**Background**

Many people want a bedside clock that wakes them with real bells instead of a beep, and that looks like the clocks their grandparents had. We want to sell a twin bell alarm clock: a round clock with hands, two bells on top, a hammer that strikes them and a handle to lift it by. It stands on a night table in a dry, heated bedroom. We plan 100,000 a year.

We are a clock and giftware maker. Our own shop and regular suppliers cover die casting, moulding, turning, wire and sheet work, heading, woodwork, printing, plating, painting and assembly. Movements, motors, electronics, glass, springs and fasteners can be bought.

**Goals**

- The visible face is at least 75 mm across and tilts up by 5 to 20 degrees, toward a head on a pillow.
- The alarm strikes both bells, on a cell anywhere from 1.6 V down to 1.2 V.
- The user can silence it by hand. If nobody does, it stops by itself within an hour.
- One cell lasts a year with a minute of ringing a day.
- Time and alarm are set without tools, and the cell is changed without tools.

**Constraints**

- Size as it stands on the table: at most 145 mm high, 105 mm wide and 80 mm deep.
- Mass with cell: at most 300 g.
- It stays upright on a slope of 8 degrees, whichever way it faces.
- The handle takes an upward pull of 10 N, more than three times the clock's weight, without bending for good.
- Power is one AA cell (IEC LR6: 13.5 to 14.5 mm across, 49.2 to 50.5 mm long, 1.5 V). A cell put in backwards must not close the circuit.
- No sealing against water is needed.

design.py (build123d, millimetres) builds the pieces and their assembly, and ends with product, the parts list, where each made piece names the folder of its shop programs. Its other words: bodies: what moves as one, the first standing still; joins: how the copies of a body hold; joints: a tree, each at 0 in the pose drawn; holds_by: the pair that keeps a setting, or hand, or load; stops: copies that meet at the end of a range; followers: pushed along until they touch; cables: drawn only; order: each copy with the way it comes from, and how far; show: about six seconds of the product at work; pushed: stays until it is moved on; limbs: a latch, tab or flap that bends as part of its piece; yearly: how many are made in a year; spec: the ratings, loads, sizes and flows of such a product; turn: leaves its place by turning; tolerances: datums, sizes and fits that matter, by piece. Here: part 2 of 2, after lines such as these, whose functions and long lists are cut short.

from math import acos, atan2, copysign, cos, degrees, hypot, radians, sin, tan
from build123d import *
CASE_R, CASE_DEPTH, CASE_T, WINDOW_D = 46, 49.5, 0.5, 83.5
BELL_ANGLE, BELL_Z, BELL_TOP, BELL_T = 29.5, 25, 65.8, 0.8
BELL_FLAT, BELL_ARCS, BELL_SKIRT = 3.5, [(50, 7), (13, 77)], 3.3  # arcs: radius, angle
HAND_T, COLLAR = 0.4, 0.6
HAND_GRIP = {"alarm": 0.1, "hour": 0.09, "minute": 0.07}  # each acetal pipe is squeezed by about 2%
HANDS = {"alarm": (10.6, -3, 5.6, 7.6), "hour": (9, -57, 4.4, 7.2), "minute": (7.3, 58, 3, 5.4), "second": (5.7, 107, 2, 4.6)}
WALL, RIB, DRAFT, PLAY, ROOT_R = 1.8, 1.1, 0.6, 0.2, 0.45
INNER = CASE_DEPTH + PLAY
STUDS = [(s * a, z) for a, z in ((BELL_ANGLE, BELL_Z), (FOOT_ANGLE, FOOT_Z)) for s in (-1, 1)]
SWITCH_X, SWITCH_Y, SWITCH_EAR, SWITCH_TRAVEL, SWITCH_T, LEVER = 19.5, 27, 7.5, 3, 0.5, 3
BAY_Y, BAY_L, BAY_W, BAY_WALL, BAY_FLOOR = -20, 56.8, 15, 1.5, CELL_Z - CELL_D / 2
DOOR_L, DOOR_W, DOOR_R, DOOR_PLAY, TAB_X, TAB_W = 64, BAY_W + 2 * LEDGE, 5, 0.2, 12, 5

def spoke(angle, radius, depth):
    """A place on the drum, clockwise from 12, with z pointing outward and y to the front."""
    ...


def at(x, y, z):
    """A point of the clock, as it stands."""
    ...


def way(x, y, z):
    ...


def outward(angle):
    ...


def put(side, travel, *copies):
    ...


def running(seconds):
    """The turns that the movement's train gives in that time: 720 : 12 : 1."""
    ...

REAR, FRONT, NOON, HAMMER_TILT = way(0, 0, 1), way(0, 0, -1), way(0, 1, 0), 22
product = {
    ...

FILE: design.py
    "order": [
        {"group": "second hand", "steps": [{"put": ["Second hand-1"]}, put(FRONT, 8, "Centre cap-1")]},
        {"group": "glass", "steps": [{"put": ["Spacer ring-1"]}, put(FRONT, 8, "Foam strip-1"), put(FRONT, 8, "Lens-1")]},
        {"group": "works", "steps": [
            {"put": ["Chassis-1"]},
            put(REAR, 45, "Movement-1", "Alarm pipe-1", "Hour pipe-1", "Minute pipe-1", "Seconds shaft-1", "Setting stem-1", "Setting stem-2"),
            put(REAR, 35, "Long screw-1", "Long screw-2"),
            # The hands are set in a jig that takes its 12 from the chassis's notches, as the glass does
            *[put(FRONT, 14, name) for name in ("Dial-1", "Alarm hand-1", "Hour hand-1", "Minute hand-1", "@second hand", "@glass")]]},
        {"group": "hammer", "steps": [{"put": ["Hammer stem-1"]}, put(NOON, 10, "Hammer head-1"), put(way(0, -1, 0), 12, "Rocker-1")]},
        {"group": "motor", "steps": [{"put": ["Motor-1", "Motor shaft-1"]}, put(NOON, 10, "Cam-1")]},
        {"group": "minus contact", "steps": [{"put": ["Contact-2"]}, put(way(1, 0, 0), 8, "Cell spring-1")]},
        {"group": "back", "steps": [
            {"put": ["Back cover-1"]},
            put(FRONT, 20, "@motor"), put(FRONT, 15, "Motor strap-1"), put(FRONT, 22, "Switch-1", "Switch lever-1"),
            put(FRONT, 20, "Screw-1", "Screw-2", "Screw-3", "Screw-4"),
            *[put(way(s * tan(radians(DRAFT)), 0, 1), 24, name) for s, name in ((1, "Contact-1"), (-1, "@minus contact"))]]},
        {"put": ["Case-1"]},
        put(REAR, 52, "@works"), put(REAR, 38, *[f"Lock nut-{n}" for n in (1, 2, 3, 4)]),
        *[put(outward(a), 10, name) for (a, _), name in zip(STUDS, ("Bell post-1", "Bell post-2", "Foot-1", "Foot-2"))],
        {"put": ["@hammer"], "turn": {"at": at(0, CASE_R, BELL_Z), "axis": way(-1, 0, 0), "angle": HAMMER_TILT},
         "path": [way(0, -17 * cos(radians(HAMMER_TILT)), 17 * sin(radians(HAMMER_TILT))), way(0, 0, 35)]},
        put(REAR, 38, "Pivot pin-1"), put(REAR, 12, "Knob-1", "Knob-2"),
        # The leads are soldered before the cover goes on
        put(REAR, 30, "@back"), put(REAR, 12, "Long screw-3", "Long screw-4", "Long screw-5"),
        *[put(outward(STUDS[n][0]), 25, f"Bell-{n + 1}") for n in (0, 1)],
        {"put": ["Handle-1"], "turn": {"at": at(*(spoke(-BELL_ANGLE, BELL_TOP + 22, BELL_Z) * Pos(BELL_FLAT, 0)).position), "axis": FRONT, "angle": 3.2},
         "from": outward(-BELL_ANGLE), "travel": 15},
        *[put(outward(STUDS[n][0]), 8, f"Cap nut, thread lock-{n + 1}") for n in (0, 1)],
        put(REAR, 20, "Cell-1"),
        {"put": ["Battery door-1"], "turn": {"at": at(0, BAY_Y + DOOR_W / 2, INNER), "axis": way(-1, 0, 0), "angle": 14},
         "path": [way(0, -3, 0.75), way(0, 0, 15)]},
    ],
    "show": [
        {"move": {"alarm knob": 208, "alarm": -52}, "seconds": 1},
        {"move": {"switch": SWITCH_TRAVEL}, "seconds": 0.4},
        {"move": running(180), "seconds": 2, "steady": True},
        {"move": {**running(183), "motor": 2880}, "seconds": 3, "steady": True},
        {"move": {"switch": 0}, "seconds": 0.4},
    ],
    "tolerances": {  # the punch that draws a hand's collar also sizes it
        f"{name.title()} hand": {"datums": [[0, 10, HAND_T]], "features": [{"at": [HANDS[name][2] / 2, 0, COLLAR], "size": [-0.035, 0.035]}]} for name in HAND_GRIP},
    "spec": {"size": [None, None, 130], "grams": 230, "volts": 1.5, "watts": 0.5},
}
